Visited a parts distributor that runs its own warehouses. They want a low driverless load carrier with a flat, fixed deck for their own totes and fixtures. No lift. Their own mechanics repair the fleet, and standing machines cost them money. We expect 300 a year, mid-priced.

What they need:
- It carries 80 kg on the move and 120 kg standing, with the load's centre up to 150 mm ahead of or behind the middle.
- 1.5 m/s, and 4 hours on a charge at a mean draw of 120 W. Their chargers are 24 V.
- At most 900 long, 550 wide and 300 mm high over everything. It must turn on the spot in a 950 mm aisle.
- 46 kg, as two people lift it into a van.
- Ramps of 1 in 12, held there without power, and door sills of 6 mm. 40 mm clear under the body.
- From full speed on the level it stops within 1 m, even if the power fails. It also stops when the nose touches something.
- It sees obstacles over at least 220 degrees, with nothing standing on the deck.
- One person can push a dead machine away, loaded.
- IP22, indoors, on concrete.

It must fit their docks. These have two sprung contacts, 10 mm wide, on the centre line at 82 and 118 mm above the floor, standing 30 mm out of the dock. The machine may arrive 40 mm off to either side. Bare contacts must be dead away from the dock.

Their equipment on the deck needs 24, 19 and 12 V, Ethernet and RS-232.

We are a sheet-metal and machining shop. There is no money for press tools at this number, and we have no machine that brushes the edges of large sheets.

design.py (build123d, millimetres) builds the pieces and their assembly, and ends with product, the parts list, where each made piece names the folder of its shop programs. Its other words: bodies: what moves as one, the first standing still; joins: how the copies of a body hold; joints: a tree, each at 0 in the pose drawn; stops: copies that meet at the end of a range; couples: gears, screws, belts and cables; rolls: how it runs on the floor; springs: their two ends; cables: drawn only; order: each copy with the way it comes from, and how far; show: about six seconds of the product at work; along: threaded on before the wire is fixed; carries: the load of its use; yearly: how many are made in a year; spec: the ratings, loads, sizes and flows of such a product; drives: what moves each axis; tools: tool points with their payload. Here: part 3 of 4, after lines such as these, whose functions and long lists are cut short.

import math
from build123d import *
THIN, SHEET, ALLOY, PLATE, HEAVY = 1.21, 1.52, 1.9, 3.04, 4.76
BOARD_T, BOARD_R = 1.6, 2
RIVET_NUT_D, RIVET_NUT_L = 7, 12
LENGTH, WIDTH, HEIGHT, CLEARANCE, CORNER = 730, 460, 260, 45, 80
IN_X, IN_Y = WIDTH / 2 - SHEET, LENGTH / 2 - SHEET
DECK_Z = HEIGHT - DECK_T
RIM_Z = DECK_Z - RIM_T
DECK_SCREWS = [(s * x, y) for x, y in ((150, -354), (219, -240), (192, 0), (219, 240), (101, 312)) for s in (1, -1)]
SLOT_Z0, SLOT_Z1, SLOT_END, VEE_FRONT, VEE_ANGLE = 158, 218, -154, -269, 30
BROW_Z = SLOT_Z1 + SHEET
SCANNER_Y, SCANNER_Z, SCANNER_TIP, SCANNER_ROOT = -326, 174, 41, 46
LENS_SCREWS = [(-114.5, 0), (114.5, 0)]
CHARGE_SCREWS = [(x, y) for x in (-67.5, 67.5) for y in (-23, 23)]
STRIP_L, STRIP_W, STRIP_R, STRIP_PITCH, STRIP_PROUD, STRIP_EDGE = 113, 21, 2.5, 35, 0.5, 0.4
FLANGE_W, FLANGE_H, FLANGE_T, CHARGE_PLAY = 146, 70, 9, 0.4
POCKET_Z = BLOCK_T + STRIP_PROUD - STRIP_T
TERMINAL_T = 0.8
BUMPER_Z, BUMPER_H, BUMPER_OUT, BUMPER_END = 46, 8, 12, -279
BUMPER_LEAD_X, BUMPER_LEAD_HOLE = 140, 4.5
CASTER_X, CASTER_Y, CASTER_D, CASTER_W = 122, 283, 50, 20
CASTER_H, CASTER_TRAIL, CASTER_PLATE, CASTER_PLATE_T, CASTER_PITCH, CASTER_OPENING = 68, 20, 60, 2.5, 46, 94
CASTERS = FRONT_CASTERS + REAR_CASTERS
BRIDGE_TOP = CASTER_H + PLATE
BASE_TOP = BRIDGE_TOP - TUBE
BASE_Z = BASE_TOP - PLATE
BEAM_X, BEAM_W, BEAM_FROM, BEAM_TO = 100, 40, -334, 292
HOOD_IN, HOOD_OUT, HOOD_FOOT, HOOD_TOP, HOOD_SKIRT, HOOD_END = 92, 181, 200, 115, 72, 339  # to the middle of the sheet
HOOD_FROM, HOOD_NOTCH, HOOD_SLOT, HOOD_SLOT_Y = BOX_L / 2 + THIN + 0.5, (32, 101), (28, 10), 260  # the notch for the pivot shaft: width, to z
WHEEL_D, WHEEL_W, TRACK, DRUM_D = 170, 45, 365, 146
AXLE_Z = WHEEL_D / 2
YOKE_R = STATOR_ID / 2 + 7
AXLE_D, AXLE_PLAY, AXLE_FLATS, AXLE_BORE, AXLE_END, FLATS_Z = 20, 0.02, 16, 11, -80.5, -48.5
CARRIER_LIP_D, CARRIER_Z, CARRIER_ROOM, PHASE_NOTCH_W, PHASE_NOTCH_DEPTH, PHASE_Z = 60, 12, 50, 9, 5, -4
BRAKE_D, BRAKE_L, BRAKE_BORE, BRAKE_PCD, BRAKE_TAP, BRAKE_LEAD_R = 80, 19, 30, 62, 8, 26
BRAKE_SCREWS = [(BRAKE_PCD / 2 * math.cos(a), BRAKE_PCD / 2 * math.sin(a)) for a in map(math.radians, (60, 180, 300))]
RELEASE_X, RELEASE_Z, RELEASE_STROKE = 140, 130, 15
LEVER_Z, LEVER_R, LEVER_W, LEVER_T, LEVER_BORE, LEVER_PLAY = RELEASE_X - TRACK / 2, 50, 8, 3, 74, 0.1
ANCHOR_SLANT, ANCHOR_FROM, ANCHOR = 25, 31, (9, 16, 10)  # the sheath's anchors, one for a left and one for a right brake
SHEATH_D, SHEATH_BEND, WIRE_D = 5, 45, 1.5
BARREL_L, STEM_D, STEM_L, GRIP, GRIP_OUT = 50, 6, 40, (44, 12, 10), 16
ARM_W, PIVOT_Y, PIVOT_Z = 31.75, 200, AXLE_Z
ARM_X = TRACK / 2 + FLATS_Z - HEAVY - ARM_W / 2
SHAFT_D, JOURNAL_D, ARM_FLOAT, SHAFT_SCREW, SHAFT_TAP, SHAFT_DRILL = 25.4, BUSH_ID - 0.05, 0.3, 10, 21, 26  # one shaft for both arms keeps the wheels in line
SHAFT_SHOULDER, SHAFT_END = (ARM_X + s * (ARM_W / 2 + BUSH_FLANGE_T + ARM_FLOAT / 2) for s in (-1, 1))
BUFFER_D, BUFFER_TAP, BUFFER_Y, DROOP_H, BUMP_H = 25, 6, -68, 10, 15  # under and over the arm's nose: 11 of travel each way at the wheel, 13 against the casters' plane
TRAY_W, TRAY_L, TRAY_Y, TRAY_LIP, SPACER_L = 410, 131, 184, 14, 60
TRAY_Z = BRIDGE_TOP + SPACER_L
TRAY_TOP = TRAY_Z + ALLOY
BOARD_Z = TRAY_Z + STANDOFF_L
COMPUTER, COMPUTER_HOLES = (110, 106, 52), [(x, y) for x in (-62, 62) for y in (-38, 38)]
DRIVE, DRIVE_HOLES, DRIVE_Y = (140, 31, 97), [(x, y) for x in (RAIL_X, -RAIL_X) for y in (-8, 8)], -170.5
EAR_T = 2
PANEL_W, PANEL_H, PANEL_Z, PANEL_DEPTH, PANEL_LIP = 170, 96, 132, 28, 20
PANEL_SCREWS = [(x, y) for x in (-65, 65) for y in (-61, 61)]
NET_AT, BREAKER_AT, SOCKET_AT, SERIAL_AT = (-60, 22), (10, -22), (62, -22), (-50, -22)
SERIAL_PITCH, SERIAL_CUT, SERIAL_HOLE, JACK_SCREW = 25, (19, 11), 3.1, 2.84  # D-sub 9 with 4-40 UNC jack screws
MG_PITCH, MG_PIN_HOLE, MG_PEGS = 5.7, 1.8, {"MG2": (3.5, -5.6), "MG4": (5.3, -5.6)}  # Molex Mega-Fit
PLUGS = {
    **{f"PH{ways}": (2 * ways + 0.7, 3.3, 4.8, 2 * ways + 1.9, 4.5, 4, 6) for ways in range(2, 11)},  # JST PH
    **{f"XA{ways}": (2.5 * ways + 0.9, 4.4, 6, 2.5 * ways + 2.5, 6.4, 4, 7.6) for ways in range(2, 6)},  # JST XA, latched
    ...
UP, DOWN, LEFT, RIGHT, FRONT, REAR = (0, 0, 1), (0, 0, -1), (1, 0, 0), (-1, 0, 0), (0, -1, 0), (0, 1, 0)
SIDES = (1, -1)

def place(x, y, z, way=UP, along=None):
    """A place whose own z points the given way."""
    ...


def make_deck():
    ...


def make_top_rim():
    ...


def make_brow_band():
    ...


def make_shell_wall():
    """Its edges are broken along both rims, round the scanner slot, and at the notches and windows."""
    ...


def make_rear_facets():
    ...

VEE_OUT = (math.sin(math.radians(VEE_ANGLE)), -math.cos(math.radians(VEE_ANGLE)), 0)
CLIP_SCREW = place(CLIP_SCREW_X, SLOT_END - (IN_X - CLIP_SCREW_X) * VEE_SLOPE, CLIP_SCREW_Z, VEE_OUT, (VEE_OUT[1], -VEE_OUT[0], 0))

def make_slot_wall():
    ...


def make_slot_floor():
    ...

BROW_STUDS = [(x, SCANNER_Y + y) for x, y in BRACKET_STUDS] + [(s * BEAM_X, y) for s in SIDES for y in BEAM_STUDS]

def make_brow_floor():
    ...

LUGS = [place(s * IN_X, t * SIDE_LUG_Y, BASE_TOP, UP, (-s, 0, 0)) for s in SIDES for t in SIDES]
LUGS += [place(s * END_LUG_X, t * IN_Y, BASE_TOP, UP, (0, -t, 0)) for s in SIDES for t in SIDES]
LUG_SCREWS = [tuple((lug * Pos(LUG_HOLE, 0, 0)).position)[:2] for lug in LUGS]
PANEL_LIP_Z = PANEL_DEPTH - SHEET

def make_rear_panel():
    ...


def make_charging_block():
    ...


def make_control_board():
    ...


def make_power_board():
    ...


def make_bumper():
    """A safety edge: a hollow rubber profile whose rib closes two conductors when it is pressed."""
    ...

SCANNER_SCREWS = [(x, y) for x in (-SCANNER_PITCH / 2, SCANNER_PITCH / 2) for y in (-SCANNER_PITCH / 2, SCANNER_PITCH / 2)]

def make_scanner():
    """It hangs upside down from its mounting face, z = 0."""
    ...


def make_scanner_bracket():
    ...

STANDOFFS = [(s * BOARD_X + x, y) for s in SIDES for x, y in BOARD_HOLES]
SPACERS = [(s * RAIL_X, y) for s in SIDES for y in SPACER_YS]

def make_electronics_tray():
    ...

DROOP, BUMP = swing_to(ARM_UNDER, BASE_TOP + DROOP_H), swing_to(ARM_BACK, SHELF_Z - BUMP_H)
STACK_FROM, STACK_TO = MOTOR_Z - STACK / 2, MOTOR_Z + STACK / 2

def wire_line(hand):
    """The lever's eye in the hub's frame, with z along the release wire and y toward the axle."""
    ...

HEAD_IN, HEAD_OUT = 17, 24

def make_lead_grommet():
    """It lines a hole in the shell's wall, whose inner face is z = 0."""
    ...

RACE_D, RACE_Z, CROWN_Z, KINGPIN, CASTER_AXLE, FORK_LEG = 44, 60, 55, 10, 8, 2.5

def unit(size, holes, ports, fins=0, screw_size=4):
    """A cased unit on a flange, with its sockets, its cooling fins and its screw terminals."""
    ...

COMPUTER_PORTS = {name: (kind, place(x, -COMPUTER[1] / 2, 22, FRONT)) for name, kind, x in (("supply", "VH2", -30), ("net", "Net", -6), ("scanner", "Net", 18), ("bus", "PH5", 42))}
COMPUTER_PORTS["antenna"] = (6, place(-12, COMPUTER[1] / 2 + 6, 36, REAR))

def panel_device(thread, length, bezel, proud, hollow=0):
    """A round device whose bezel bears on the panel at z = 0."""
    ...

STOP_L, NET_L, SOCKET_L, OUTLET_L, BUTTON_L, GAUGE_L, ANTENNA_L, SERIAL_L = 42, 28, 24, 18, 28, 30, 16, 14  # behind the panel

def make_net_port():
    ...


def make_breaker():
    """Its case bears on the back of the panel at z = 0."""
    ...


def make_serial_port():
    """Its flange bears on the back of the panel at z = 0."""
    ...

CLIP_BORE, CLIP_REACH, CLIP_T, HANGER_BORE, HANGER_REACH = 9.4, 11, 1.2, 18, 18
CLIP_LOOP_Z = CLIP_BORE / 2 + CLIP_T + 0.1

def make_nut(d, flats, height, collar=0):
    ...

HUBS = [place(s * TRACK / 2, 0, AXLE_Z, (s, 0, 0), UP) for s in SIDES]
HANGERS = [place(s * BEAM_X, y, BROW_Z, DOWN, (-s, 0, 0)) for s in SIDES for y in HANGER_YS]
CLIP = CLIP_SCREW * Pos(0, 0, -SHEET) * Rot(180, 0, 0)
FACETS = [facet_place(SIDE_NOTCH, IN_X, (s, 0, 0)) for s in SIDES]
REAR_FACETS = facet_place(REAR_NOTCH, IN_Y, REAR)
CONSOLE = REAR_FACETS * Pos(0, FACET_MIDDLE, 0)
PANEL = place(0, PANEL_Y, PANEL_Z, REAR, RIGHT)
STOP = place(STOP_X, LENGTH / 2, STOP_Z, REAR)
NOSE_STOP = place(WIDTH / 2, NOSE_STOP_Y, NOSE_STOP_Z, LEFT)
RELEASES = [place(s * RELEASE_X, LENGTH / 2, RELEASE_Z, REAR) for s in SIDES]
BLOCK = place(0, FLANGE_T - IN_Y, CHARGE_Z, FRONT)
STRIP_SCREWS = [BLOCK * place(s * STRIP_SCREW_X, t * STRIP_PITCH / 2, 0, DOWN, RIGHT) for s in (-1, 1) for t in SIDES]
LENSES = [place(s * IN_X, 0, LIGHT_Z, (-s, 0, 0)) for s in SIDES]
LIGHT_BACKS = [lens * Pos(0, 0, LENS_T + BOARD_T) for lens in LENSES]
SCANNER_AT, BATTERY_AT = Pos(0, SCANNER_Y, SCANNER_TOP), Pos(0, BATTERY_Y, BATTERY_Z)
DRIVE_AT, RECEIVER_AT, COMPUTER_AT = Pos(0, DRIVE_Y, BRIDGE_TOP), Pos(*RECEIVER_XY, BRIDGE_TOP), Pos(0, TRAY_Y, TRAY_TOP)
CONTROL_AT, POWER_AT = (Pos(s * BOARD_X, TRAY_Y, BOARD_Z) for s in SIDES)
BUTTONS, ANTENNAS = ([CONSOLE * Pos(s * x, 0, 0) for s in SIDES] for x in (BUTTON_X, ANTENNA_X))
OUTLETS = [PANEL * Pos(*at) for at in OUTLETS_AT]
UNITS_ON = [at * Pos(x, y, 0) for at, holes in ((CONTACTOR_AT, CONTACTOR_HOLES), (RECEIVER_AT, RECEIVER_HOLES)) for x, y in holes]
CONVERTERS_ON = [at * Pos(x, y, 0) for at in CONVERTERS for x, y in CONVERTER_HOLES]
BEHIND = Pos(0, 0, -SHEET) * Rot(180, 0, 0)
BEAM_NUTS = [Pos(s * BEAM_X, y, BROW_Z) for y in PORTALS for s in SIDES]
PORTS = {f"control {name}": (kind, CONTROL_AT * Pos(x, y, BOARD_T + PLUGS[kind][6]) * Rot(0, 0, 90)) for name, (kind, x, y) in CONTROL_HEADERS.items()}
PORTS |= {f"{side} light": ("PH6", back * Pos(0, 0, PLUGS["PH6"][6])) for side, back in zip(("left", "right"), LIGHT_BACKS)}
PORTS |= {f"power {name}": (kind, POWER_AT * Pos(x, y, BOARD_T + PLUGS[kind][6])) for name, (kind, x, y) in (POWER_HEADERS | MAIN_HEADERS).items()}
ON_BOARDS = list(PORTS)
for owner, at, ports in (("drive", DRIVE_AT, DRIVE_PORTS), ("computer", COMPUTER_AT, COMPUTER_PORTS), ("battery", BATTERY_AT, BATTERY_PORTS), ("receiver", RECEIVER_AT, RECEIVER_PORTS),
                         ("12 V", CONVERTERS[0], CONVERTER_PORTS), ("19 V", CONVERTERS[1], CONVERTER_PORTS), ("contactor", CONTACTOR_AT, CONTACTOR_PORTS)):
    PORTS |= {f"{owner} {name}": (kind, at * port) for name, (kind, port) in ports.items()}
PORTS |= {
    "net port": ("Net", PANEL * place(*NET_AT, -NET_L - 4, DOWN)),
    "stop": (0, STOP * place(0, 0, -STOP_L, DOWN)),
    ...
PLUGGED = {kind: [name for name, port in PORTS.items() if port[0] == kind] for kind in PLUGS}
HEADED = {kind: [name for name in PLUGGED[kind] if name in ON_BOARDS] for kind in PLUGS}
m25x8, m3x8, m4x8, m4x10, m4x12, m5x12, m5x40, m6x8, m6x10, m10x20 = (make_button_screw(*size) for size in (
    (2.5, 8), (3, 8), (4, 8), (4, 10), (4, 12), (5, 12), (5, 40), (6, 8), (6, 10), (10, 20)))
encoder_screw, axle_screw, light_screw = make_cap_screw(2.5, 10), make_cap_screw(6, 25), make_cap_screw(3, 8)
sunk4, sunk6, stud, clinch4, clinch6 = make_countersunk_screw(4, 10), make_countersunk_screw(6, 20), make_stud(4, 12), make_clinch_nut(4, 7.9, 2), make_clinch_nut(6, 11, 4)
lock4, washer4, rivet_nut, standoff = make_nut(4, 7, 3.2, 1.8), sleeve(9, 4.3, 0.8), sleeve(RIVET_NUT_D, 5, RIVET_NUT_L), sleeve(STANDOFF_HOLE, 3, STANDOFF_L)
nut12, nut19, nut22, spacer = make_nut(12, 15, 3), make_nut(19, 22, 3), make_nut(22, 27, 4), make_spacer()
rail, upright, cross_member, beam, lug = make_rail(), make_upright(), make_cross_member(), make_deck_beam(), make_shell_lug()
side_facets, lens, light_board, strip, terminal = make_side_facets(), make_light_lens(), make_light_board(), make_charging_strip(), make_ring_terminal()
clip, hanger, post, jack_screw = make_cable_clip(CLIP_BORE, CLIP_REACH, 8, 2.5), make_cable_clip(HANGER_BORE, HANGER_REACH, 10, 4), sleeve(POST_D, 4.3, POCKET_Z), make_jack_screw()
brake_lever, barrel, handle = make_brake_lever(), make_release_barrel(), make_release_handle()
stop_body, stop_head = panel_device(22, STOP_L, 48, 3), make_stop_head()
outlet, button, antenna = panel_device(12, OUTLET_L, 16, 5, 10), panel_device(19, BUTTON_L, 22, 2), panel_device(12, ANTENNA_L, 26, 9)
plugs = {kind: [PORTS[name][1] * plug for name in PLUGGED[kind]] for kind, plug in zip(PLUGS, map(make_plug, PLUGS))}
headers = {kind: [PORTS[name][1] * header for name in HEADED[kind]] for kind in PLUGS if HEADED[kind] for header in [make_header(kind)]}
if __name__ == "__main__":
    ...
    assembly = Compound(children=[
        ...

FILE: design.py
        *[at * Pos(0, 0, EAR_T) * m4x8 for at in UNITS_ON],  # Unit screw
        *[at * Pos(0, 0, EAR_T) * lock4 for at in CONVERTERS_ON],  # Converter nut
        *[Pos(x, y, BRIDGE_TOP) * spacer for x, y in SPACERS],  # Tray spacer
        COMPUTER_AT * make_electronics_tray(),  # Electronics tray-1
        *[Pos(x, y, TRAY_TOP) * m5x12 for x, y in SPACERS],  # Tray screw
        *[Pos(x, TRAY_Y + y, TRAY_Z) * standoff for x, y in STANDOFFS],  # Standoff
        *[COMPUTER_AT * place(x, y, -ALLOY, DOWN) * clinch4 for x, y in COMPUTER_HOLES],  # Tray nut
        COMPUTER_AT * unit(COMPUTER, COMPUTER_HOLES, COMPUTER_PORTS, fins=12),  # Computer-1
        *[COMPUTER_AT * Pos(x, y, EAR_T) * m4x8 for x, y in COMPUTER_HOLES],  # Computer screw
        CONTROL_AT * make_control_board(),  # Control board-1
        POWER_AT * make_power_board(),  # Power board-1
        *[Pos(x, TRAY_Y + y, BOARD_Z + BOARD_T) * m3x8 for x, y in STANDOFFS],  # Board screw
        *headers["PH2"],  # PH2 header
        *headers["PH3"],  # PH3 header
        *headers["PH4"],  # PH4 header
        *headers["PH5"],  # PH5 header
        *headers["PH6"],  # PH6 header
        *headers["PH7"],  # PH7 header
        *headers["PH8"],  # PH8 header
        *headers["PH9"],  # PH9 header
        *headers["PH10"],  # PH10 header
        *headers["XA2"],  # XA2 header
        *headers["XA3"],  # XA3 header
        *headers["XA4"],  # XA4 header
        *headers["XA5"],  # XA5 header
        *headers["VH2"],  # VH2 header
        *headers["VH3"],  # VH3 header
        *headers["VH4"],  # VH4 header
        *headers["VH6"],  # VH6 header
        *headers["MG2"],  # MG2 header
        *headers["MG4"],  # MG4 header
        *headers["Main"],  # Main header
        *plugs["PH2"],  # PH2 plug
        *plugs["PH3"],  # PH3 plug
        *plugs["PH4"],  # PH4 plug
        *plugs["PH5"],  # PH5 plug
        *plugs["PH6"],  # PH6 plug
        *plugs["PH7"],  # PH7 plug
        *plugs["PH8"],  # PH8 plug
        *plugs["PH9"],  # PH9 plug
        *plugs["PH10"],  # PH10 plug
        *plugs["XA2"],  # XA2 plug
        *plugs["XA3"],  # XA3 plug
        *plugs["XA4"],  # XA4 plug
        *plugs["XA5"],  # XA5 plug
        *plugs["VH2"],  # VH2 plug
        *plugs["VH3"],  # VH3 plug
        *plugs["VH4"],  # VH4 plug
        *plugs["VH6"],  # VH6 plug
        *plugs["MG2"],  # MG2 plug
        *plugs["MG4"],  # MG4 plug
        *plugs["Main"],  # Main plug
        *plugs["Motor"],  # Motor plug
        *plugs["Net"],  # Net plug

        Location() * make_shell_wall(),  # Shell wall-1
        Pos(0, 0, SLOT_Z1) * make_brow_band(),  # Brow band-1
        Pos(0, 0, SLOT_Z0 - SHEET) * make_slot_floor(),  # Slot floor-1
        Pos(0, 0, SLOT_Z0) * make_slot_wall(),  # Slot wall-1
        Pos(0, 0, SLOT_Z1) * make_brow_floor(),  # Brow floor-1
        *[Pos(x, y, SLOT_Z1) * stud for x, y in BROW_STUDS],  # Brow stud
        *[at * side_facets for at in FACETS],  # Side facets
        REAR_FACETS * make_rear_facets(),  # Rear facets-1
        Pos(0, 0, RIM_Z) * make_top_rim(),  # Top rim-1
        *[place(x, y, RIM_Z, DOWN) * clinch4 for x, y in DECK_SCREWS],  # Rim nut
        *[at * lug for at in LUGS],  # Shell lug
        *[Pos(x, y, BASE_TOP + PLATE) * clinch4 for x, y in LUG_SCREWS],  # Lug nut
        *[place(x, y, BASE_Z, DOWN) * m4x10 for x, y in LUG_SCREWS],  # Shell screw
        CLIP_SCREW * m25x8,  # Slot wall screw-1
        CLIP * clip,  # Cable clip-1
        CLIP * Pos(0, 0, CLIP_T) * make_nut(2.5, 5, 2),  # Clip nut-1
        Pos(0, 0, BUMPER_Z) * make_bumper(),  # Bumper-1
        place(BUMPER_LEAD_X, -IN_Y, BUMPER_Z + BUMPER_H / 2, REAR) * make_lead_grommet(),  # Lead grommet-1
        BLOCK * make_charging_block(),  # Charging block-1
        *[BLOCK * Pos(0, s * STRIP_PITCH / 2, POCKET_Z) * strip for s in SIDES],  # Charging strip
        *[at * Pos(0, 0, -POCKET_Z) * post for at in STRIP_SCREWS],  # Contact spacer
        *[at * terminal for at in STRIP_SCREWS[:2]],  # Ring terminal
        *[at * washer4 for at in STRIP_SCREWS[2:]],  # Strip washer
        *[at * Pos(0, 0, TERMINAL_T) * m4x8 for at in STRIP_SCREWS],  # Strip screw
        *[BLOCK * Pos(x, y, FLANGE_T + SHEET) * m25x8 for x, y in CHARGE_SCREWS],  # Charging block screw
        *[at * lens for at in LENSES],  # Light lens
        *[at * Rot(180, 0, 0) * light_board for at in LIGHT_BACKS],  # Light board
        *[at * Pos(x, y, 0) * light_screw for at in LIGHT_BACKS for x, y in LENS_SCREWS],  # Light screw
        PANEL * make_rear_panel(),  # Rear panel-1
        *[PANEL * place(x, y, PANEL_LIP_Z - SHEET, DOWN) * clinch4 for x, y in PANEL_SCREWS],  # Panel clinch nut
        *[PANEL * Pos(x, y, PANEL_DEPTH) * m4x8 for x, y in PANEL_SCREWS],  # Panel screw
        *[at * stop_body for at in (STOP, NOSE_STOP)],  # Stop button body
        *[at * Pos(0, 0, 3) * stop_head for at in (STOP, NOSE_STOP)],  # Stop button head
        PANEL * Pos(*NET_AT) * make_net_port(),  # Net port-1
        PANEL * Pos(*SOCKET_AT) * panel_device(22, SOCKET_L, 28, 6, 18),  # Charge socket-1
        CONSOLE * panel_device(22, GAUGE_L, 29, 4),  # Battery gauge-1
        *[at * BEHIND * nut22 for at in (STOP, PANEL * Pos(*NET_AT), PANEL * Pos(*SOCKET_AT), CONSOLE, NOSE_STOP)],  # Nut M22
        *[at * outlet for at in OUTLETS],  # Outlet
        *[at * antenna for at in ANTENNAS],  # Antenna

        PANEL * Pos(*BREAKER_AT, -SHEET) * make_breaker(),  # Main breaker-1
        *[at * barrel for at in RELEASES],  # Release barrel
        *[at * handle for at in RELEASES],  # Release handle
        *[at * nut12 for at in (*[at * BEHIND for at in OUTLETS + ANTENNAS + RELEASES], PANEL * Pos(*BREAKER_AT))],  # Nut M12
        *[at * button for at in BUTTONS],  # Push button
        *[at * BEHIND * nut19 for at in BUTTONS],  # Nut M19
        PANEL * Pos(*SERIAL_AT, -SHEET) * make_serial_port(),  # Serial port-1
        *[PANEL * Pos(*SERIAL_AT) * Pos(s * SERIAL_PITCH / 2, 0, 0) * jack_screw for s in SIDES],  # Jack screw

        *[Pos(s * BEAM_X, 0, BROW_Z) * beam for s in SIDES],  # Deck beam
        *[at * Pos(0, 0, SHEET) * m5x12 for at in BEAM_NUTS],  # Beam screw
        *[at * hanger for at in HANGERS],  # Harness clip
        *[at * Pos(0, 0, CLIP_T) * m4x10 for at in HANGERS],  # Harness screw
        *[at * BEHIND * lock4 for at in HANGERS],  # Harness nut
        SCANNER_AT * make_scanner(),  # Scanner-1
        Pos(0, SCANNER_Y, BROW_Z) * make_scanner_bracket(),  # Scanner bracket-1
        *[SCANNER_AT * Pos(x, y, ALLOY) * m3x8 for x, y in SCANNER_SCREWS],  # Scanner screw
        *[Pos(x, y, BROW_Z + (ALLOY if k < 4 else SHEET)) * lock4 for k, (x, y) in enumerate(BROW_STUDS)],  # Brow nut
        Pos(0, 0, DECK_Z) * make_deck(),  # Deck-1
        *[Pos(x, y, HEIGHT) * sunk4 for x, y in DECK_SCREWS],  # Deck screw
    ])


def named(piece, first, last=None):
    """Copies 1 to first of a piece, or first to last."""
    return [f"{piece}-{k}" for k in (range(first, last + 1) if last else range(1, first + 1))]


def made(folder, material, finish, **more):
    return {"folder": folder, "material": material, "finish": finish, **more}


def bought(name, finish, material, grams, *threads):
    return {"bought": name, "finish": finish, "material": material, "grams": grams, **({"threads": list(threads)} if threads else {})}


def thread(male, d, pitch, start, end, x=0, y=0):
    return {"male": male, "d": d, "pitch": pitch, "from": [x, y, start], "to": [x, y, end]}


def put(copies, way=None, travel=30, **more):
    copies = [copies] if isinstance(copies, str) else copies
    return {"put": copies, **({"from": list(way), "travel": travel} if way else {}), **more}


def facing(at, sign=1):
    return tuple(round(sign * v, 5) for v in Plane(at).z_dir)


STEEL, WHITE, GREY = "mild steel S235", "#e6e6e3 paint", "dark grey paint"
CASTER = "swivel plate castor, 50 mm polyurethane wheel, 60 kg"
MOTOR = "frameless brushless outrunner motor 24 V 150 W, 8.5 N m, with winding thermistor"
ENCODER = "magnetic ring encoder, 4096 lines, with U V W commutation tracks"
BRAKE = "spring-applied holding brake 24 V 11 W, 8 N m, with a square-bore friction disc and a hand release lever"
RELEASE = "twist-lock T-handle for a Bowden cable, 12 mm, 15 mm stroke, with a break contact"
SERIES = {"PH": ("JST PH, {} ways, 2 A", 0.06), "XA": ("JST XA, latched, {} ways, 3 A", 0.15), "VH": ("JST VH, latched, {} ways, 10 A", 0.35),
          "MG": ("Molex Mega-Fit, latched, {} ways, 23 A, for wires of 1.5 to 4 mm2", 1.1)}  # and grams a way
STOP_BUTTON = "emergency stop button 22 mm, two break contacts"

PIECES = {
    "Base plate": made("base_plate", STEEL, GREY),
    "Front bridge": made("front_bridge", STEEL, GREY),
    "Rear bridge": made("rear_bridge", STEEL, GREY),
    "Rail": made("rail", STEEL, GREY),
    "Upright": made("upright", STEEL, GREY),
    "Cross member": made("cross_member", STEEL, GREY),
    "Battery tray": made("battery_tray", STEEL, GREY),
    "Left wheel box": made("left_wheel_box", STEEL, GREY),
    "Right wheel box": made("right_wheel_box", STEEL, GREY),
    "Bump shelf": made("bump_shelf", STEEL, GREY),
    "Left arm cover": made("left_arm_cover", "aluminium 5052-H32", "aluminium"),
    "Right arm cover": made("right_arm_cover", "aluminium 5052-H32", "aluminium"),
    "Deck beam": made("deck_beam", STEEL, GREY),
    "Deck": made("deck", "aluminium 5052-H32", WHITE),
    "Shell wall": made("shell_wall", STEEL, WHITE),
    "Brow band": made("brow_band", STEEL, WHITE),
    "Top rim": made("top_rim", STEEL, WHITE),
    "Slot floor": made("slot_floor", STEEL, WHITE),
    "Slot wall": made("slot_wall", STEEL, WHITE),
    "Brow floor": made("brow_floor", STEEL, WHITE),
    "Side facets": made("side_facets", STEEL, WHITE),
    "Rear facets": made("rear_facets", STEEL, WHITE),
    "Shell lug": made("shell_lug", STEEL, WHITE),
    "Rear panel": made("rear_panel", STEEL, WHITE),
    "Battery strap": made("battery_strap", STEEL, "zinc steel"),
    "Battery pad": made("battery_pad", "foam", "black rubber"),
    "Electronics tray": made("electronics_tray", "aluminium 5052-H32", "aluminium"),
    "Scanner bracket": made("scanner_bracket", "aluminium 5052-H32", "aluminium"),
    "Charging block": made("charging_block", "acetal (POM)", "#2b2b2b plastic"),
    "Charging strip": made("charging_strip", "brass C360", "brass"),
    "Light lens": made("light_lens", "acrylic", "#10b5ad plastic"),
    "Light board": made("light_board", "FR4", "white plastic"),
    "Control board": made("control_board", "FR4", "green plastic"),
    "Power board": made("power_board", "FR4", "green plastic"),
    "Pivot cheek": made("pivot_cheek", STEEL, GREY),
    "Pivot shaft": made("pivot_shaft", "structural steel S355", GREY,
                        threads=[thread(False, SHAFT_SCREW, 1.5, s * SHAFT_END, s * (SHAFT_END - SHAFT_TAP)) for s in SIDES]),
    "Swing arm": made("swing_arm", "aluminium 6061-T6", "aluminium"),
    "Arm spring": made("arm_spring", "spring steel", "blackened steel"),
    "Spring guide": made("spring_guide", "acetal (POM)", "white plastic"),
    "Axle cap": made("axle_cap", STEEL, "zinc steel"),
    "Caster seat": made("caster_seat", "aluminium 6061-T6", "aluminium"),
    "Torque plate": made("torque_plate", STEEL, "zinc steel"),
    "Axle": made("axle", "steel C45", "blackened steel"),
    "Stator carrier": made("stator_carrier", "aluminium 6061-T6", "aluminium"),
    "Drum": made("drum", "aluminium 6061-T6", "aluminium"),
    "Hub cover": made("hub_cover", "aluminium 6061-T6", "aluminium"),
    "Tyre": made("tyre", "rubber NR", "black rubber"),

    "Stator": bought(MOTOR, "copper", "electrical steel M400-50A", 1050),
    "Magnet ring": bought(MOTOR, "steel", STEEL, 350),
    "Encoder head": bought(ENCODER, "black plastic", "PBT-GF30", 4),
    "Encoder ring": bought(ENCODER, "dark grey plastic", "stainless steel 430", 9),
    "Brake body": bought(BRAKE, "blackened steel", STEEL, 520, *[thread(False, 4, 0.7, FLATS_Z, FLATS_Z + BRAKE_TAP, x, y) for x, y in BRAKE_SCREWS]),
    "Brake disc": bought(BRAKE, "dark grey plastic", "phenolic laminate", 15),
    "Brake lever": bought(BRAKE, "zinc steel", STEEL, 20),
    "Release barrel": bought(RELEASE, "nickel", "brass C360", 35, thread(True, 12, 1, 0, -BARREL_L)),
    "Release handle": bought(RELEASE, "black plastic", "PA6-GF30", 18),
    "Inboard bearing inner ring": {"bought": "BEARING 6004"},
    "Inboard bearing outer ring": {"bought": "BEARING 6004"},
    "Outboard bearing inner ring": {"bought": "BEARING 6003"},
    "Outboard bearing outer ring": {"bought": "BEARING 6003"},
    "Shaft seal": bought("rotary shaft seal 20 x 30 x 4, NBR", "black rubber", "rubber NBR", 3),
    "Key": bought("parallel key DIN 6885 A 6 x 6 x 10", "steel", "steel C45", 2.5),
    "Pivot bush": bought("oiled flanged bush 20 x 24 x 16, flange 30 x 2", "bronze", "sintered bronze", 18),
    "Pivot washer": bought("large plain washer ISO 7093, 10.5 x 30 x 2.5", "zinc steel", "steel DC01", 12),
    **{piece: bought(f"rubber buffer {BUFFER_D} x {height} on a steel plate with an M6 nut", "black rubber", "rubber NR", grams, thread(False, 6, 1, 0, BUFFER_TAP))
       for piece, height, grams in (("Droop stop", DROOP_H, 13), ("Bump stop", BUMP_H, 16))},
    "Caster plate": bought(CASTER, "zinc steel", "steel DC01", 110),
    "Caster fork": bought(CASTER, "zinc steel", "steel DC01", 105),
    "Caster wheel": bought(CASTER, "#b4b4b2 plastic", "TPU", 55),
    "Bumper": bought("pressure-sensitive safety edge 8 x 12, self-adhesive, with 8.2 k end resistor", "black rubber", "rubber EPDM", 45),
    "Scanner": bought("planar laser scanner 270 degrees, 12 V 4 W, Ethernet", "#1c1c1e plastic", "PC", 130, *[thread(False, 3, 0.5, 0, -8, x, y) for x, y in SCANNER_SCREWS]),
    "Battery": bought("lithium iron phosphate battery pack 24 V 20 Ah with BMS protection, thermistor and 40 A fuse", "#23456e plastic", "ABS V0", 4500),
    "Servo drive": bought("dual servo drive 24 V, 2 x 15 A, 30 A peak, CAN, with a separate logic supply, an enable input and an input for dynamic braking", "black paint", "aluminium 6063-T6", 430),
    "Computer": bought("embedded GPU computer 19 V 25 W, fanless, with Wi-Fi", "dark grey paint", "aluminium 6063-T6", 750),
    "Converter 12 V": bought("DC converter 24 V to 12 V, 5 A", "aluminium", "aluminium A380", 270),
    "Converter 19 V": bought("DC converter 24 V to 19 V, 5 A", "aluminium", "aluminium A380", 270),
    "Contactor": bought("two-pole DC contactor 50 A with mirror contact, coil 24 V", "black plastic", "PBT-GF30 V0", 220),
    "Receiver": bought("remote control receiver 2.4 GHz, 5 V", "black plastic", "ABS", 18),
    "Stop button body": bought(STOP_BUTTON, "yellow plastic", "PA6-GF30", 30, thread(True, 22, 1.5, 0, -STOP_L)),
    "Stop button head": bought(STOP_BUTTON, "red plastic", "PA6-GF30", 10),
    "Net port": bought("RJ45 panel coupler, 22 mm", "black plastic", "PA6-GF30", 18, thread(True, 22, 1.5, 0, -NET_L - 4)),
    "Charge socket": bought("charging socket 22 mm, 3 poles, 15 A", "nickel", "zinc", 30, thread(True, 22, 1.5, 0, -SOCKET_L)),
    "Battery gauge": bought("panel battery gauge 22 mm, 24 V", "black plastic", "PC", 18, thread(True, 22, 1.5, 0, -GAUGE_L)),
    "Outlet": bought("panel socket GX12, 2 poles, 5 A", "nickel", "zinc", 8, thread(True, 12, 1, 0, -OUTLET_L)),
    "Antenna": bought("low-profile panel antenna 2.4 GHz", "black plastic", "ABS", 12, thread(True, 12, 1, 0, -ANTENNA_L)),
    "Push button": bought("flush push button 19 mm, two make contacts", "stainless steel", "stainless steel 304", 20, thread(True, 19, 1, 0, -BUTTON_L)),
    "Main breaker": bought("two-pole toggle circuit breaker and main switch 32 V 30 A", "black plastic", "PBT-GF30 V0", 130, thread(True, 12, 1, 0, 10)),
    "Serial port": bought("D-sub 9 socket with threaded flange, RS-232", "nickel", "zinc", 9, *[thread(False, JACK_SCREW, 0.635, 0, -4, s * SERIAL_PITCH / 2) for s in SIDES]),
    "Jack screw": bought("D-sub jack screw 4-40 UNC x 6", "nickel", "brass C360", 0.8, thread(True, JACK_SCREW, 0.635, 0, -6)),
    "Nut M22": bought("panel nut M22 x 1.5", "black plastic", "PA6-GF30", 2, thread(False, 22, 1.5, 0, 4)),
    "Nut M19": bought("panel nut M19 x 1", "nickel", "brass C360", 3, thread(False, 19, 1, 0, 3)),
    "Nut M12": bought("panel nut M12 x 1", "nickel", "brass C360", 2, thread(False, 12, 1, 0, 3)),
    **{f"{kind} {half}": bought(f"{what} {SERIES[kind[:2]][0].format(kind[2:])}", "white plastic", "PA6", round(SERIES[kind[:2]][1] * int(kind[2:]), 2))
       for kind in PLUGS if kind[:2] in SERIES for half, what in (("header", "connector header"), ("plug", "cable plug"))},
    "Main header": bought("connector header XT60, 30 A, 60 A peak", "yellow plastic", "PA6", 3.5),
    "Main plug": bought("cable plug XT60, 30 A, 60 A peak", "yellow plastic", "PA6", 4),
    "Motor plug": bought("cable plug, three poles of 30 A and two signal poles", "yellow plastic", "PA6", 4),
    "Net plug": bought("cable plug RJ45", "blue plastic", "PC", 3),
    "Ring terminal": bought("crimp ring terminal M4, 2.5 mm2", "tin", "copper", 1.5),
    "Contact spacer": bought("round brass spacer M4, 7 x 3", "brass", "brass C360", 0.6),
    "Cable bush": bought("cable bush for an 11 mm hole", "black plastic", "PA6", 0.3),
    "Slot liner": bought("silicone-coated glass-fibre sleeve, 12 mm", "white rubber", "silicone", 0.2),
    "Lead grommet": bought("push-in rubber grommet for a 4.5 mm hole", "black rubber", "rubber EPDM", 0.1),
    "Window trim": bought("rubber edge trim for 1.2 mm sheet, 135 long", "black rubber", "rubber EPDM", 1),
    "Cover grommet": bought("oval rubber grommet for a 28 x 10 slot", "black rubber", "rubber EPDM", 0.5),
    "Harness clip": bought("nylon P-clip 18 mm", "black plastic", "PA6", 1.3),
    "Cable clip": bought("nylon P-clip 9.5 mm", "black plastic", "PA6", 0.6),
    "Rivet nut": bought("knurled flush rivet nut M5", "zinc steel", "cold-heading steel C10C", 2, thread(False, 5, 0.8, RIVET_NUT_L, 0)),
    "Tray spacer": bought("hexagon spacer M5 x 60, male and female", "zinc steel", "free-cutting steel 11SMnPb30", 40, thread(True, 5, 0.8, 0, -8), thread(False, 5, 0.8, SPACER_L, SPACER_L - 12)),
    "Charging block screw": {"bought": "ISO7380 M2.5x8", "finish": "blackened steel"},
    "Slot wall screw": {"bought": "ISO7380 M2.5x8", "finish": "blackened steel"},
    "Strip screw": {"bought": "ISO7380 M4x8", "finish": "brass"},
    **{piece: {"bought": size} for size, pieces in {
        "ISO10642 M4x10": ["Deck screw", "Brake screw"], "ISO10642 M6x20": ["Seat screw"], "ISO7380 M3x8": ["Board screw", "Scanner screw"],
        "ISO7380 M4x8": ["Panel screw", "Unit screw", "Computer screw", "Cover screw"], "ISO7380 M4x10": ["Shell screw", "Harness screw"],
        "ISO7380 M4x12": ["Hub screw"], "ISO7380 M5x12": ["Strap screw", "Tray screw", "Beam screw", "Drive screw", "Upper guide screw"],
        "ISO7380 M5x40": ["Lower guide screw"], "ISO7380 M6x8": ["Buffer screw"], "ISO10511 M4": ["Brow nut", "Harness nut", "Converter nut"],
        "ISO7380 M6x10": ["Caster screw"], "ISO7380 M10x20": ["Pivot screw"], "ISO4762 M2.5x10": ["Encoder screw"], "ISO4762 M3x8": ["Light screw"],
        "ISO4762 M6x25": ["Axle cap screw"], "ISO4032 M2.5": ["Clip nut"], "ISO7089 M4": ["Strip washer"], "CLINCH M6": ["Caster nut"],
        "CLINCH M4": ["Unit nut", "Cover nut", "Rim nut", "Lug nut", "Tray nut", "Panel clinch nut"], "STANDOFF M3x10": ["Standoff"],
        "STUD M4x12": ["Brow stud", "Converter stud"]}.items() for piece in pieces},
}

HANDS = list(zip((1, 2), SIDES, ("left", "right")))
CORNERS = list(zip((1, 2, 3, 4), CASTERS, ("front left", "front right", "rear left", "rear right")))

BODIES = {"frame": ["Base plate-1"]}
for n, s, side in HANDS:
    BODIES[f"{side} arm"] = [f"{piece}-{n}" for piece in ("Swing arm", "Axle cap", "Axle", "Key", "Stator carrier", "Stator", "Encoder head", "Cable bush", "Brake body", "Torque plate",
                                                          "Caster seat", "Spring guide", "Lower guide screw", "Inboard bearing inner ring", "Outboard bearing inner ring")]
    BODIES[f"{side} arm"] += [copy for piece, each in (("Pivot bush", 2), ("Encoder screw", 2), ("Slot liner", 2), ("Seat screw", 2), ("Brake screw", 3), ("Axle cap screw", 4))
                              for copy in named(piece, each * (n - 1) + 1, each * n)]
    BODIES[f"{side} arm"] += [f"Caster plate-{n + 2}", *named("Caster screw", 4 * n + 5, 4 * n + 8)]
    BODIES[f"{side} wheel"] = [f"{piece}-{n}" for piece in ("Drum", "Tyre", "Magnet ring", "Hub cover", "Encoder ring", "Shaft seal", "Brake disc", "Inboard bearing outer ring",
                                                            "Outboard bearing outer ring")]
    BODIES[f"{side} wheel"] += named("Hub screw", 6 * n - 5, 6 * n)
    BODIES[f"{side} lever"], BODIES[f"{side} handle"] = [f"Brake lever-{n}"], [f"Release handle-{n}"]
for n, _, corner in CORNERS:
    BODIES[f"{corner} fork"], BODIES[f"{corner} caster"] = [f"Caster fork-{n}"], [f"Caster wheel-{n}"]


def joined(kind, host, copies):
    return [[copy, host, kind] for copy in copies]


def plug_of(port):
    kind = PORTS[port][0]
    return f"{kind} plug-{PLUGGED[kind].index(port) + 1}"


def socket_of(port):
    kind = PORTS[port][0]
    if port in ON_BOARDS:
        return f"{kind} header-{HEADED[kind].index(port) + 1}"
    return {"drive": "Servo drive-1", "computer": "Computer-1", "battery": "Battery-1", "receiver": "Receiver-1", "net": "Net port-1"}[port.split()[0]]


def headers_on(board):
    return [socket_of(port) for port in ON_BOARDS if port.startswith(board)]


def under_rim(ports, inward):
    """Plugs on a board that the shell's rim overhangs."""
    return put([plug_of(port) for port in ports], path=[[0, 0, 45], [inward, 0, 0], [0, 0, 90]])


def plug_steps(*owners):
    ways = {}
    for port in (port for ports in PLUGGED.values() for port in ports if port.startswith(owners)):
        ways.setdefault(facing(PORTS[port][1]), []).append(plug_of(port))
    return [put(plugs, way, 15) for way, plugs in ways.items()]


# Chassis: MIG fillet welds, stitched, and left out where a cheek or a wheel box lies against a rail. The pivot shaft is welded on the cheeks' inner faces only,
# and its journals are masked for the powder. Shell: TIG, stitched inside and dressed flush outside.
# Steel screws in metal that have no lock nut get medium threadlocker; the axle caps' screws are drawn up to 5 N m.
# The hub covers are bedded in sealant, and the cable bushes are potted with silicone, which also grips the leads.
JOINS = [
    *joined("weld", "Base plate-1", ["Front bridge-1", "Rear bridge-1", "Rail-1", "Rail-2", "Battery tray-1", "Left wheel box-1", "Right wheel box-1", *named("Pivot cheek", 2)]),
    *joined("weld", "Front bridge-1", named("Rail", 2)), *joined("weld", "Rear bridge-1", named("Rail", 2) + named("Upright", 5, 6)),
    *[join for n, _, side in HANDS for join in joined("weld", f"Rail-{n}", [f"Upright-{n}", f"Upright-{n + 2}", f"Pivot cheek-{n}", f"{side.capitalize()} wheel box-1"])],
    *joined("weld", "Pivot shaft-1", named("Pivot cheek", 2)),
    *[join for n in (1, 2, 3) for join in joined("weld", f"Cross member-{n}", named("Upright", 2 * n - 1, 2 * n))],
    *[join for n in (1, 2, 3) for join in joined("press", f"Cross member-{n}", named("Rivet nut", 2 * n + 9, 2 * n + 10))],
    *joined("press", "Rail-1", named("Rivet nut", 5)), *joined("press", "Rail-2", named("Rivet nut", 6, 10)),
    *joined("press", "Base plate-1", named("Unit nut", 2) + named("Cover nut", 4)), *joined("press", "Front bridge-1", named("Caster nut", 8)),
    *joined("press", "Rear bridge-1", named("Unit nut", 3, 4)),
    *joined("weld", "Shell wall-1", ["Brow band-1", "Slot floor-1", "Slot wall-1", "Top rim-1", "Rear facets-1", *named("Side facets", 2), *named("Shell lug", 8)]),
    *joined("weld", "Brow band-1", ["Brow floor-1", "Top rim-1"]),
    *joined("weld", "Slot wall-1", ["Slot floor-1", "Brow floor-1"]), *joined("weld", "Top rim-1", ["Rear facets-1", *named("Side facets", 2)]),
    *[["Deck-1", beam, "rests"] for beam in named("Deck beam", 2)],
    *joined("press", "Brow floor-1", named("Brow stud", 8)), *joined("press", "Rear panel-1", named("Panel clinch nut", 4)),
    *joined("press", "Top rim-1", named("Rim nut", 10)), *[[f"Lug nut-{k}", f"Shell lug-{k}", "press"] for k in range(1, 9)], ["Lead grommet-1", "Shell wall-1", "press"],
    *joined("press", "Electronics tray-1", named("Standoff", 12) + named("Tray nut", 4)),
    # Bumper and lenses are stuck on with elastic tape, which is drawn without thickness
    *joined("glue", "Shell wall-1", ["Bumper-1", *named("Light lens", 2)]), ["Battery pad-1", "Battery strap-1", "glue"],
    *joined("solder", "Control board-1", headers_on("control")), *joined("solder", "Power board-1", headers_on("power")),
    *[[plug_of(port), socket_of(port), "press"] for ports in PLUGGED.values() for port in ports],  # plugs hold by their latch or their contacts' springs
]
for n, s, side in HANDS:
    JOINS += [[f"{a}-{n}", f"{b}-{n}", kind] for a, b, kind in (
        ("Stator carrier", "Axle", "press"), ("Key", "Axle", "press"), ("Cable bush", "Axle", "glue"), ("Stator", "Stator carrier", "glue"), ("Magnet ring", "Drum", "glue"),
        ("Tyre", "Drum", "overmould"), ("Inboard bearing outer ring", "Hub cover", "press"), ("Outboard bearing outer ring", "Drum", "press"),
        ("Shaft seal", "Hub cover", "press"), ("Encoder ring", "Hub cover", "glue"))]
    JOINS += joined("press", f"Swing arm-{n}", named("Pivot bush", 2 * n - 1, 2 * n)) + joined("solder", f"Light board-{n}", headers_on(f"{side} light"))
    JOINS += joined("glue", f"Axle-{n}", named("Slot liner", 2 * n - 1, 2 * n))
    box, hood = f"{side.capitalize()} wheel box-1", f"{side.capitalize()} arm cover-1"
    JOINS += [[f"Bump shelf-{n}", box, "weld"], [f"Window trim-{n}", box, "glue"], [f"Cover grommet-{n}", hood, "press"]]
    JOINS += joined("press", box, named("Converter stud", 2 * n - 1, 2 * n))


def drive_module(n, s, side):
    """Builds a hub motor with its brake, a swing arm, its spring and its cover, on the bench."""
    out, inward = (s, 0, 0), (-s, 0, 0)
    return [
        {"group": f"{side} drum", "steps": [put(f"Drum-{n}"), put(f"Tyre-{n}", in_place="poured"), put(f"Magnet ring-{n}", inward, 40),
                                            put([f"Outboard bearing outer ring-{n}", f"Outboard bearing inner ring-{n}"], inward, 55)]},
        {"group": f"{side} cover", "steps": [put(f"Hub cover-{n}"), put([f"Inboard bearing outer ring-{n}", f"Inboard bearing inner ring-{n}"], out, 20),
                                             put(f"Shaft seal-{n}", inward, 10), put(f"Encoder ring-{n}", out, 10)]},
        {"group": f"{side} stator", "steps": [put(f"Stator carrier-{n}"), put(f"Encoder head-{n}", inward, 25), put(named("Encoder screw", 2 * n - 1, 2 * n), inward, 30),
                                              put(f"Stator-{n}", inward, 35)]},
        {"group": f"{side} brake", "steps": [put([f"Brake body-{n}", f"Brake disc-{n}", f"Brake lever-{n}"]), put(f"Torque plate-{n}", inward, 10),
                                             put(named("Brake screw", 3 * n - 2, 3 * n), inward, 15)]},
        # The leads are drawn in from inside with their contacts crimped on, and get their plugs' housings last. The cover goes on first;
        # the drum then comes down in an arbor press on three guide studs through the cover's screw holes, which keep the magnets off the stator.
        {"group": f"{side} hub", "steps": [put(f"Axle-{n}"), put(f"Key-{n}", UP, 10), put(f"Slot liner-{2 * n - 1}", UP, 10), put(f"Slot liner-{2 * n}", DOWN, 10),
                                           put(f"@{side} stator", out, 50), put(f"@{side} cover", inward, 80), put(f"@{side} drum", out, 55),
                                           put(named("Hub screw", 6 * n - 5, 6 * n), inward, 20), put(f"@{side} brake", inward, 65), put(f"Cable bush-{n}", inward, 15)]},
        {"group": f"{side} swing arm", "steps": [put(f"Swing arm-{n}"), put(f"Pivot bush-{2 * n - 1}", LEFT, 18), put(f"Pivot bush-{2 * n}", RIGHT, 18),
                                                 put(f"Caster seat-{n}", DOWN, 10), put(named("Seat screw", 2 * n - 1, 2 * n), DOWN, 25)]},
        {"group": f"{side} spring", "steps": [put(f"Arm spring-{n}"), put(f"Spring guide-{n}", DOWN, 30), put(f"Spring guide-{n + 2}", UP, 30)]},
        {"group": f"{side} hood", "steps": [put(f"{side.capitalize()} arm cover-1"), put(f"Cover grommet-{n}", UP, 10)]},
    ]


def with_nut(device, nut, at, travel=50):
    return [put(device, facing(at), travel), put(nut, facing(at, -1), travel - 5)]


def board_group(name, board, way):
    return {"group": name, "steps": [put(board), put(headers_on(name), way, 15)]}


# Whatever sits on the shell is wired on the bench to a lead with a plug (the antennas' are SMA); these go in, and the release cables are hooked
# into their handles, through the open top once the shell is on
SHELL_TO_CONTROL = [f"control {name}" for name in ("left light", "right light", "serial", "bumper", "stop", "buttons")]
SHELL_TO_POWER = [f"power {name}" for name in ("dock", "socket", "outlets", "battery")]
LATER = (*SHELL_TO_CONTROL, *SHELL_TO_POWER, "computer net", "control scanner", "computer scanner")
CHASSIS_LEADS = [port for port in PORTS if port.startswith(("control", "power", "computer", "drive", "receiver")) and port not in LATER]

ORDER = [
    {"group": "front bridge", "steps": [put("Front bridge-1"), put(named("Caster nut", 8), UP, 10)]},
    {"group": "rear bridge", "steps": [put("Rear bridge-1"), put(named("Unit nut", 3, 4), DOWN, 20)]},
    *[{"group": f"{side} box", "steps": [put(f"{side.capitalize()} wheel box-1"), put(named("Converter stud", 2 * n - 1, 2 * n), DOWN, 160), put(f"Bump shelf-{n}", DOWN, 100)]}
      for n, _, side in HANDS],
    {"group": "pivot", "steps": [put("Pivot shaft-1"), put("Pivot cheek-1", LEFT, 70), put("Pivot cheek-2", RIGHT, 70)]},
    {"group": "rim", "steps": [put("Top rim-1"), put(named("Rim nut", 10), DOWN, 10)]},
    *[{"group": f"lug {k}", "steps": [put(f"Shell lug-{k}"), put(f"Lug nut-{k}", UP, 10)]} for k in range(1, 9)],
    {"group": "brow", "steps": [put("Brow floor-1"), put(named("Brow stud", 8), DOWN, 15)]},
    {"group": "shell weldment", "steps": [put("Shell wall-1"), put("Brow band-1", UP, 45), put("Slot floor-1", DOWN, 120), put("Slot wall-1", UP, 105), put("@brow", UP, 45),
                                          put(["Side facets-1", "Side facets-2", "Rear facets-1"], UP, 55), put("@rim", UP, 10), *[put(f"@lug {k}", DOWN, 15) for k in range(1, 9)]]},
    put("Base plate-1"), put(named("Unit nut", 2) + named("Cover nut", 4), DOWN, 10), put("Battery tray-1", UP), put("@front bridge", UP), put("@rear bridge", UP), put(named("Rail", 2), UP),
    put(named("Upright", 6), UP), put("@pivot", UP, 160), *[put(f"@{side} box", path=[[3 * s, 0, 0], [0, 0, 140]]) for _, s, side in HANDS],
    put(named("Cross member", 3), UP), put(named("Rivet nut", 16), UP, 15),
    *[step for n, s, _ in HANDS for step in (put(f"Droop stop-{n}", path=[[0, 0, 30], [130 * s, 0, 0]]), put([f"Bump stop-{n}", f"Window trim-{n}"], (s, 0, 0), 145))],
    put(named("Buffer screw", 2), DOWN, 15), put(named("Buffer screw", 3, 4), UP, 65),
    *[step for hand in HANDS for step in drive_module(*hand)],
    *[step for n, s, side in HANDS for step in (put(f"@{side} swing arm", path=[[38 * s, 0, 0], [0, 200, 0], [0, 0, 160]]),
                                                put(f"Pivot washer-{n}", path=[[20 * s, 0, 0], [0, 20, 0], [0, 0, 160]]), put(f"Pivot screw-{n}", (s, 0, 0), 25))],
    # Each spring is squeezed between its guides by hand, with 23 N while the arm lies on its droop stop, and slid in from the side
    *[put(f"@{side} spring", (s, 0, 0), 130) for _, s, side in HANDS], put(named("Upper guide screw", 2), UP, 15), put(named("Lower guide screw", 2), DOWN, 75),
    *[put([f"Caster plate-{n}", f"Caster fork-{n}", f"Caster wheel-{n}"], DOWN, 30) for n, _, _ in CORNERS], put(named("Caster screw", 16), DOWN, 15),
    put("@left hub", DOWN, 130), put("@right hub", DOWN, 130), put(named("Axle cap", 2), DOWN, 35), put(named("Axle cap screw", 8), DOWN, 35),
    # The release cables come on the brakes, and are passed up through the covers' grommets
    *[put(f"@{side} hood", path=[[0, 0, 70], [140 * s, 0, 0]]) for _, s, side in HANDS], put(named("Cover screw", 4), UP, 15),
    put("Servo drive-1", UP, 160), put(named("Drive screw", 4), UP, 15),
    put(["Converter 12 V-1", "Converter 19 V-1", "Contactor-1", "Receiver-1"], UP, 170), put(named("Unit screw", 4) + named("Converter nut", 4), UP, 15),
    put(named("Tray spacer", 4), UP, 15),
    board_group("control", "Control board-1", UP), board_group("power", "Power board-1", UP),
    {"group": "tray", "steps": [put("Electronics tray-1"), put(named("Standoff", 12) + named("Tray nut", 4), DOWN, 20), put("Computer-1", UP), put(named("Computer screw", 4), UP, 15),
                                put("@control", UP), put("@power", UP), put(named("Board screw", 12), UP, 15)]},
    put("@tray", UP, 120), put(named("Tray screw", 4), UP, 15), *plug_steps(*CHASSIS_LEADS),
    {"group": "strap", "steps": [put("Battery strap-1"), put("Battery pad-1", DOWN, 125)]},
    put("Battery-1", UP, 170), put("@strap", UP, 125), put(named("Strap screw", 2), UP, 15),
    {"group": "contacts", "steps": [put("Charging block-1"), put(named("Charging strip", 2), FRONT, 15), put(named("Contact spacer", 4), REAR, 10),
                                    put(named("Ring terminal", 2) + named("Strip washer", 2), REAR, 10), put(named("Strip screw", 4), REAR, 15)]},
    *[step for n, s, side in HANDS for step in (
        board_group(f"{side} light", f"Light board-{n}", (-s, 0, 0)),
        {"group": f"{side} light bar", "steps": [put(f"Light lens-{n}"), put(f"@{side} light", (-s, 0, 0), 15), put(named("Light screw", 2 * n - 1, 2 * n), (-s, 0, 0), 15)]})],
    {"group": "panel", "steps": [put("Rear panel-1"), put(named("Panel clinch nut", 4), FRONT, 10),
                                 *with_nut(["Net port-1", "Charge socket-1", *named("Outlet", 3)], named("Nut M22", 2, 3) + named("Nut M12", 3), PANEL),
                                 put(["Main breaker-1", "Serial port-1"], FRONT, 35), put(["Nut M12-8", *named("Jack screw", 2)], REAR, 30)]},
    {"group": "shell", "steps": [put("@shell weldment"), *with_nut(["Stop button body-1", "Stop button head-1"], "Nut M22-1", STOP),
                                 *with_nut(["Stop button body-2", "Stop button head-2"], "Nut M22-5", NOSE_STOP),
                                 *[step for n, _, _ in HANDS for step in with_nut([f"Release barrel-{n}", f"Release handle-{n}"], f"Nut M12-{n + 5}", RELEASES[n - 1], 60)],
                                 *with_nut(["Battery gauge-1", *named("Push button", 2), *named("Antenna", 2)], ["Nut M22-4", *named("Nut M19", 2), *named("Nut M12", 4, 5)], CONSOLE),
                                 put("@contacts", REAR, 20), put(named("Charging block screw", 4), FRONT, 15), put("@left light bar", RIGHT, 20), put("@right light bar", LEFT, 20),
                                 *plug_steps("left light", "right light"), put("@panel", FRONT, 90), put(named("Panel screw", 4), REAR, 15), *plug_steps("net"),
                                 put("Slot wall screw-1", VEE_OUT, 15), put("Cable clip-1", facing(CLIP), 15), put("Clip nut-1", facing(CLIP), 15),
                                 put("Lead grommet-1", REAR, 10), put("Bumper-1", FRONT, 100)]},
    *[{"group": f"{side} beam", "steps": [put(f"Deck beam-{n}"), put(named("Harness clip", 2 * n - 1, 2 * n), DOWN, 15), put(named("Harness screw", 2 * n - 1, 2 * n), DOWN, 15),
                                          put(named("Harness nut", 2 * n - 1, 2 * n), UP, 40)]} for n, _, side in HANDS],
    put("@shell", UP, 220), put(named("Shell screw", 8), DOWN, 15), under_rim(SHELL_TO_CONTROL, -30), under_rim(SHELL_TO_POWER, 30), *plug_steps("computer net"),
    put("@left beam", UP, 65), put("@right beam", UP, 65), put(named("Beam screw", 6), UP, 45),
    {"group": "scanner", "steps": [put("Scanner-1"), put("Scanner bracket-1", UP, 35), put(named("Scanner screw", 4), UP, 15)]},
    put("@scanner", UP, 90), put(named("Brow nut", 8), UP, 15), under_rim(["control scanner"], -30), *plug_steps("computer scanner", "battery"),
    put("Deck-1", UP, 30), put(named("Deck screw", 10), UP, 15),
]

# The swing ends where the arm touches its rubber stops, which give a little further
# Each arm is a balance that the floor holds under wheel and caster; the drive wheel rises with the angle.
JOINTS, STOPS, COUPLES = [], [], []
LEVER_SWING = round(math.degrees(RELEASE_STROKE / LEVER_R), 1)
for n, s, side in HANDS:
    JOINTS += [{"name": f"{side} swing", "type": "hinge", "on": "frame", "moves": f"{side} arm", "at": [s * ARM_X, PIVOT_Y, PIVOT_Z], "axis": RIGHT, "range": [DROOP, BUMP], "holds_by": "load"},
               {"name": f"{side} drive", "type": "hinge", "on": f"{side} arm", "moves": f"{side} wheel", "at": [s * TRACK / 2, 0, AXLE_Z], "axis": LEFT},
               {"name": f"{side} release", "type": "slide", "on": "frame", "moves": f"{side} handle", "at": [s * RELEASE_X, LENGTH / 2, RELEASE_Z], "axis": REAR,
                "range": [0, RELEASE_STROKE], "holds_by": [f"Release barrel-{n}", f"Release handle-{n}"]},
               {"name": f"{side} brake lever", "type": "hinge", "on": f"{side} arm", "moves": f"{side} lever", "at": [s * RELEASE_X, 0, AXLE_Z], "axis": RIGHT, "range": [0, LEVER_SWING]}]
    COUPLES += [{"follows": f"{side} brake lever", "drive": f"{side} release", "ratio": LEVER_SWING / RELEASE_STROKE, "cable": True}]
    STOPS += [{"joint": f"{side} swing", "at": at, "between": [f"Swing arm-{n}", f"{stop}-{n}"]} for at, stop in ((DROOP, "Droop stop"), (BUMP, "Bump stop"))]
for (n, (x, y), corner), carrier in zip(CORNERS, ("frame", "frame", "left arm", "right arm")):
    JOINTS += [{"name": f"{corner} swivel", "type": "hinge", "on": carrier, "moves": f"{corner} fork", "at": [x, y, RACE_Z], "axis": UP},
               {"name": f"{corner} roll", "type": "hinge", "on": f"{corner} fork", "moves": f"{corner} caster", "at": [x, y - CASTER_TRAIL, CASTER_D / 2], "axis": LEFT}]

# Harness
BEND = 3.2  # radius of a cable's bends, in diameters
RED_LEAD, NET_LEAD, SIGNAL_LEAD = "red rubber", "blue rubber", "grey rubber"


def tip(port, aside=0, row=0):
    """Where a cable leaves its plug, terminal or gland, and the way that it leaves."""
    kind, at = PORTS[port]
    return Axis((at * Pos(aside, row, PLUGS[kind][5] if kind in PLUGS else 0)).position, Plane(at).z_dir)


def cable(d, corners, finish="black rubber", arm=None, radius=None):
    """A cable along these corners, rounded at each; the first few may ride on an arm, given as (body, count)."""
    corners = [Vector(corner) for corner in corners]
    ways = [(b - a).normalized() for a, b in zip(corners, corners[1:])]
    through = []
    for k, corner in enumerate(corners):
        before, after = ways[max(k - 1, 0)], ways[min(k, len(ways) - 1)]
        run = (radius or BEND * d) * math.tan(math.radians(before.get_angle(after)) / 2)
        for at, way in ((corner - before * run, before), (corner + after * run, after)):
            if not through or (at - Vector(through[-1][1])).length > 1:
                through.append([arm[0] if arm and k < arm[1] else "frame", [round(v, 2) for v in at], [round(v, 3) for v in way]])
    return {"d": d, "finish": finish, "through": through}


def in_line(axis, corner):
    return axis.position + axis.direction * (Vector(corner) - axis.position).dot(axis.direction)


def lead(d, start, end, *corners, aside=0, row=0, finish="black rubber"):
    """From port to port, leaving both squarely."""
    start, end, corners = tip(start, aside, row), tip(end), list(corners)
    if corners:
        corners[0], corners[-1] = in_line(start, corners[0]), in_line(end, corners[-1])
    return cable(d, [start.position, *corners, end.position], finish)


IN_CLIP = (CLIP * Pos(-CLIP_REACH, 0, CLIP_LOOP_Z)).position

# Diameter, start over the axis, place along it, distance from the bore's middle, finish, climb, and the corners of the slack loop beside the battery
HUB_LEADS = {"motor": (5, CARRIER_ROOM / 2 - 0.5, PHASE_Z, 2, "orange rubber", 26, [(74, -125, 107), (74, -125, 207), (60, DRIVE_Y, 207)]),
             "encoder": (3.5, -HEAD_IN, -7.5, -2.7, SIGNAL_LEAD, 20, [(83, -100, 102), (83, -100, 196), (83, -158, 196), (36, DRIVE_Y, 196)])}
BORE_TWIST = ((-30, 0), (-45, 45), (-60, 90))  # place along the axle and angle: the two leads come to lie side by side
CLIMB_X, CLIMB_ANGLE = 91.7, 60  # out of the bush they turn upward, and stay 3 clear of the rail with the droop stop squeezed by 2
TAIL_D, TAIL_PITCH, TAIL_R, TAIL_Z = 1.8, 2, 23, STACK_FROM - 1.2


def in_hub(n, *points):
    return [(HUBS[n - 1] * Pos(*point)).position for point in points]


def phase_tails(n, side):
    """The windings' ends run from the coils over the stack's face and through the carrier's notch to a splice on the motor lead, bedded in silicone."""
    splice = PHASE_Z - HUB_LEADS["motor"][0] / 2
    return [cable(TAIL_D, in_hub(n, (YOKE_R, y, TAIL_Z), (TAIL_R, y, TAIL_Z), (TAIL_R, y, splice)), "orange rubber", (f"{side} arm", 3)) for y in (-TAIL_PITCH, 0, TAIL_PITCH)]


def hub_lead(n, s, side, kind):
    """From the splice or the encoder, through the axle's slot and bore and the wheel box's wall, to the drive."""
    d, start, along, in_bore, finish, climb, slack = HUB_LEADS[kind]
    twist = [(in_bore * math.cos(math.radians(a)), -s * in_bore * math.sin(math.radians(a)), z) for z, a in BORE_TWIST]
    foot, slope, end = Vector(s * CLIMB_X, in_bore, AXLE_Z), math.radians(CLIMB_ANGLE), tip(f"drive {side} {kind}")
    on_arm = [*in_hub(n, (start, 0, along), (in_bore, 0, along), *twist), foot, foot + Vector(-s * math.cos(slope), 0, math.sin(slope)) * climb]
    slack = [(s * x, y, z) for x, y, z in slack]
    return cable(d, [*on_arm, *slack[:-1], in_line(end, slack[-1]), end.position], finish, (f"{side} arm", len(on_arm)))

def release_cable(n, s, side):
    """The sheath runs from its anchor along the arm, past the pivot and up through the cover to the barrel; the wire in it joins lever and handle."""
    line, x = HUBS[n - 1] * wire_line(-s), s * RELEASE_X
    eye, seat, knee = ((line * Pos(0, 0, along)).position for along in (LEVER_W / 2, ANCHOR_FROM + ANCHOR[2] / 2, 96))
    corners = [seat, knee, (x, HOOD_SLOT_Y - 24, 2 * HOOD_TOP - RELEASE_Z + 1), (x, HOOD_SLOT_Y + 26, RELEASE_Z), (x, LENGTH / 2 - BARREL_L, RELEASE_Z)]
    wire = cable(WIRE_D, [eye, *corners, (x, LENGTH / 2 - STEM_L, RELEASE_Z)], "steel", (f"{side} arm", 3), SHEATH_BEND)
    wire["through"][0][0], wire["through"][-1][0] = f"{side} lever", f"{side} handle"
    return [wire, cable(SHEATH_D, corners, arm=(f"{side} arm", 2), radius=SHEATH_BEND)]


def brake_lead(n, s, side, *corners):
    """Over the arm and through the wheel box's wall, then by a slack loop to the control board."""
    start, end = in_hub(n, (BRAKE_LEAD_R, 0, FLATS_Z))[0], tip(f"control {side} brake")
    on_arm = [start, (s * 78, 0, start.Z), (s * 78, 20, start.Z + 1)]
    return cable(3, [*on_arm, *corners[:-1], in_line(end, corners[-1]), end.position], arm=(f"{side} arm", len(on_arm)))


# Rails: 24 V from the battery (20 Ah, 40 A fuse) through the two-pole 30 A main breaker to the power board, on 2 x 4 mm2. Its 16 A relay, which the power button
#   pulls in and the control board holds and lets go (on the button, or at a low battery), feeds all but the drive: 12 V 5 A and 19 V 5 A from the converters behind
#   fuses of 5 and 7.5 A, the outlets behind 3 A (that of the 12 V shared with the scanner), and the control board behind 3 A, with 5 V 1 A and 3.3 V on it.
# Charging: strips and socket each feed the battery by thin-wall wire of 2.5 mm2, one 23 A contact a pole, a 15 A fuse and an ideal diode (1.3 W at 15 A), ahead of that relay.
#   They are dead until a charger touches them, revive a flat pack, and charge a robot that is switched off. The control board reads both voltages; the charger's plug
#   grounds the socket's third pole (1.5 mm2) and so opens the stop chain.
# Motors (7.5 A, 16 A peak): power board, contactor, servo drive (2 x 15 A, 30 A peak) on 2 x 4 mm2, then one hub lead each with three phases and the thermistor.
# Encoders: one hub lead each (A, B, U, V, W, 5 V) to the drive. The drive's bus lead brings CAN, its enable, its braking input, and a logic supply that stays on
#   at a stop, so that counts and rotor angle are kept. The control board takes its speeds from the computer. Its CAN, RS-485 and RS-232 lines have a TVS array at each plug.
# Stop: the two stop buttons, whose leads share a plug and are joined there in series, and the bumper's relay lie in series, and feed the contactor's coil, the drive's enable and both brakes. The relay holds only while the bumper reads
#   its 8.2 k, and falls on a touch or a broken lead. The control board switches the coils' returns as a second channel, watches the chain and the contactor's mirror
#   contact, and waits for the reset button. At a stop the drive shorts the phases and the springs close the brakes; the computer stays powered.
#   Each coil has a diode across it, so that its current has a way round whichever side is broken.
# Brakes (0.46 A each): one lead each to the control board; only the stop chain feeds them. To push the robot, with or without power, the two handles on the rear wall
#   are pulled and turned. Their contacts lie in series with the bumper relay's coil, so either opens the stop chain; the same line goes to the controller, and
#   to the drive, which shorts the phases only while it is high.
# Scanner: 12 V from the control board, Ethernet to the computer. Light bars, receiver, buttons and gauge hang on the control board. No fan.
# The long runs hang in the clips under the deck beams, and the others are tied to their neighbours; the ties are not drawn
# A cable is drawn as its sheath, which holds all cores of its circuit and the return; only the windings' ends and the two from the strips are single wires
CABLES = [
    *[tail for n, _, side in HANDS for tail in phase_tails(n, side)],
    *[hub_lead(*hand, kind) for hand in HANDS for kind in HUB_LEADS],
    *[part for hand in HANDS for part in release_cable(*hand)],
    lead(10, "power drive", "contactor in", (-114, 146, 213), (-118, 106, 213), (-118, -142, 213), (-146, -142, 160), finish=RED_LEAD),
    lead(10, "contactor out", "drive supply", (-146, DRIVE_Y, 147), finish=RED_LEAD),
    lead(10, "battery power", "breaker in", (-50, 34, 246), (-50, 100, 246), (-50, 100, 110), (0, 180, 110), finish=RED_LEAD),
    lead(10, "breaker out", "power battery", (-20, 255, 110), (-20, 255, 190), (-114, 222, 211), finish=RED_LEAD),
    lead(8, "socket", "power socket", (-62, 284, 110), (-62, 284, 196), (-179, 284, 196), (-179, 232, 196)),
    lead(6, "19 V leads", "power 19 V", (-180, 168, 204)),
    lead(3, "power dock", "plus strip", (-176, 139, 190), (-115, 104, 204), (-115, -114, 204), (-108, -114, 118), (-108, -351, 118), row=MG_PITCH / 2, finish=RED_LEAD),
    lead(3, "power dock", "minus strip", (-176, 133, 186), (-121, 96, 204), (-121, -114, 204), (-116, -114, 82), (-116, -351, 82), row=-MG_PITCH / 2),
    lead(5, "12 V leads", "power 12 V", (144, 152, 204), (-178, 152, 204)),
    lead(4, "computer scanner", "scanner data", (18, 98, 155), (115, 98, 155), (115, 98, 212), (115, -186, 212), (115, -186, 180), (-6, -186, 180),
         (-6, -186, 234), finish=NET_LEAD),
    lead(5, "computer net", "net port", (-6, 98, 155), (-6, 98, 188), (60, 98, 188), (60, 98, 154), finish=NET_LEAD),
    lead(4, "power computer", "computer supply", (-176, 184, 190), (-30, 184, 190), (-30, 112, 190), (-30, 112, 155)),
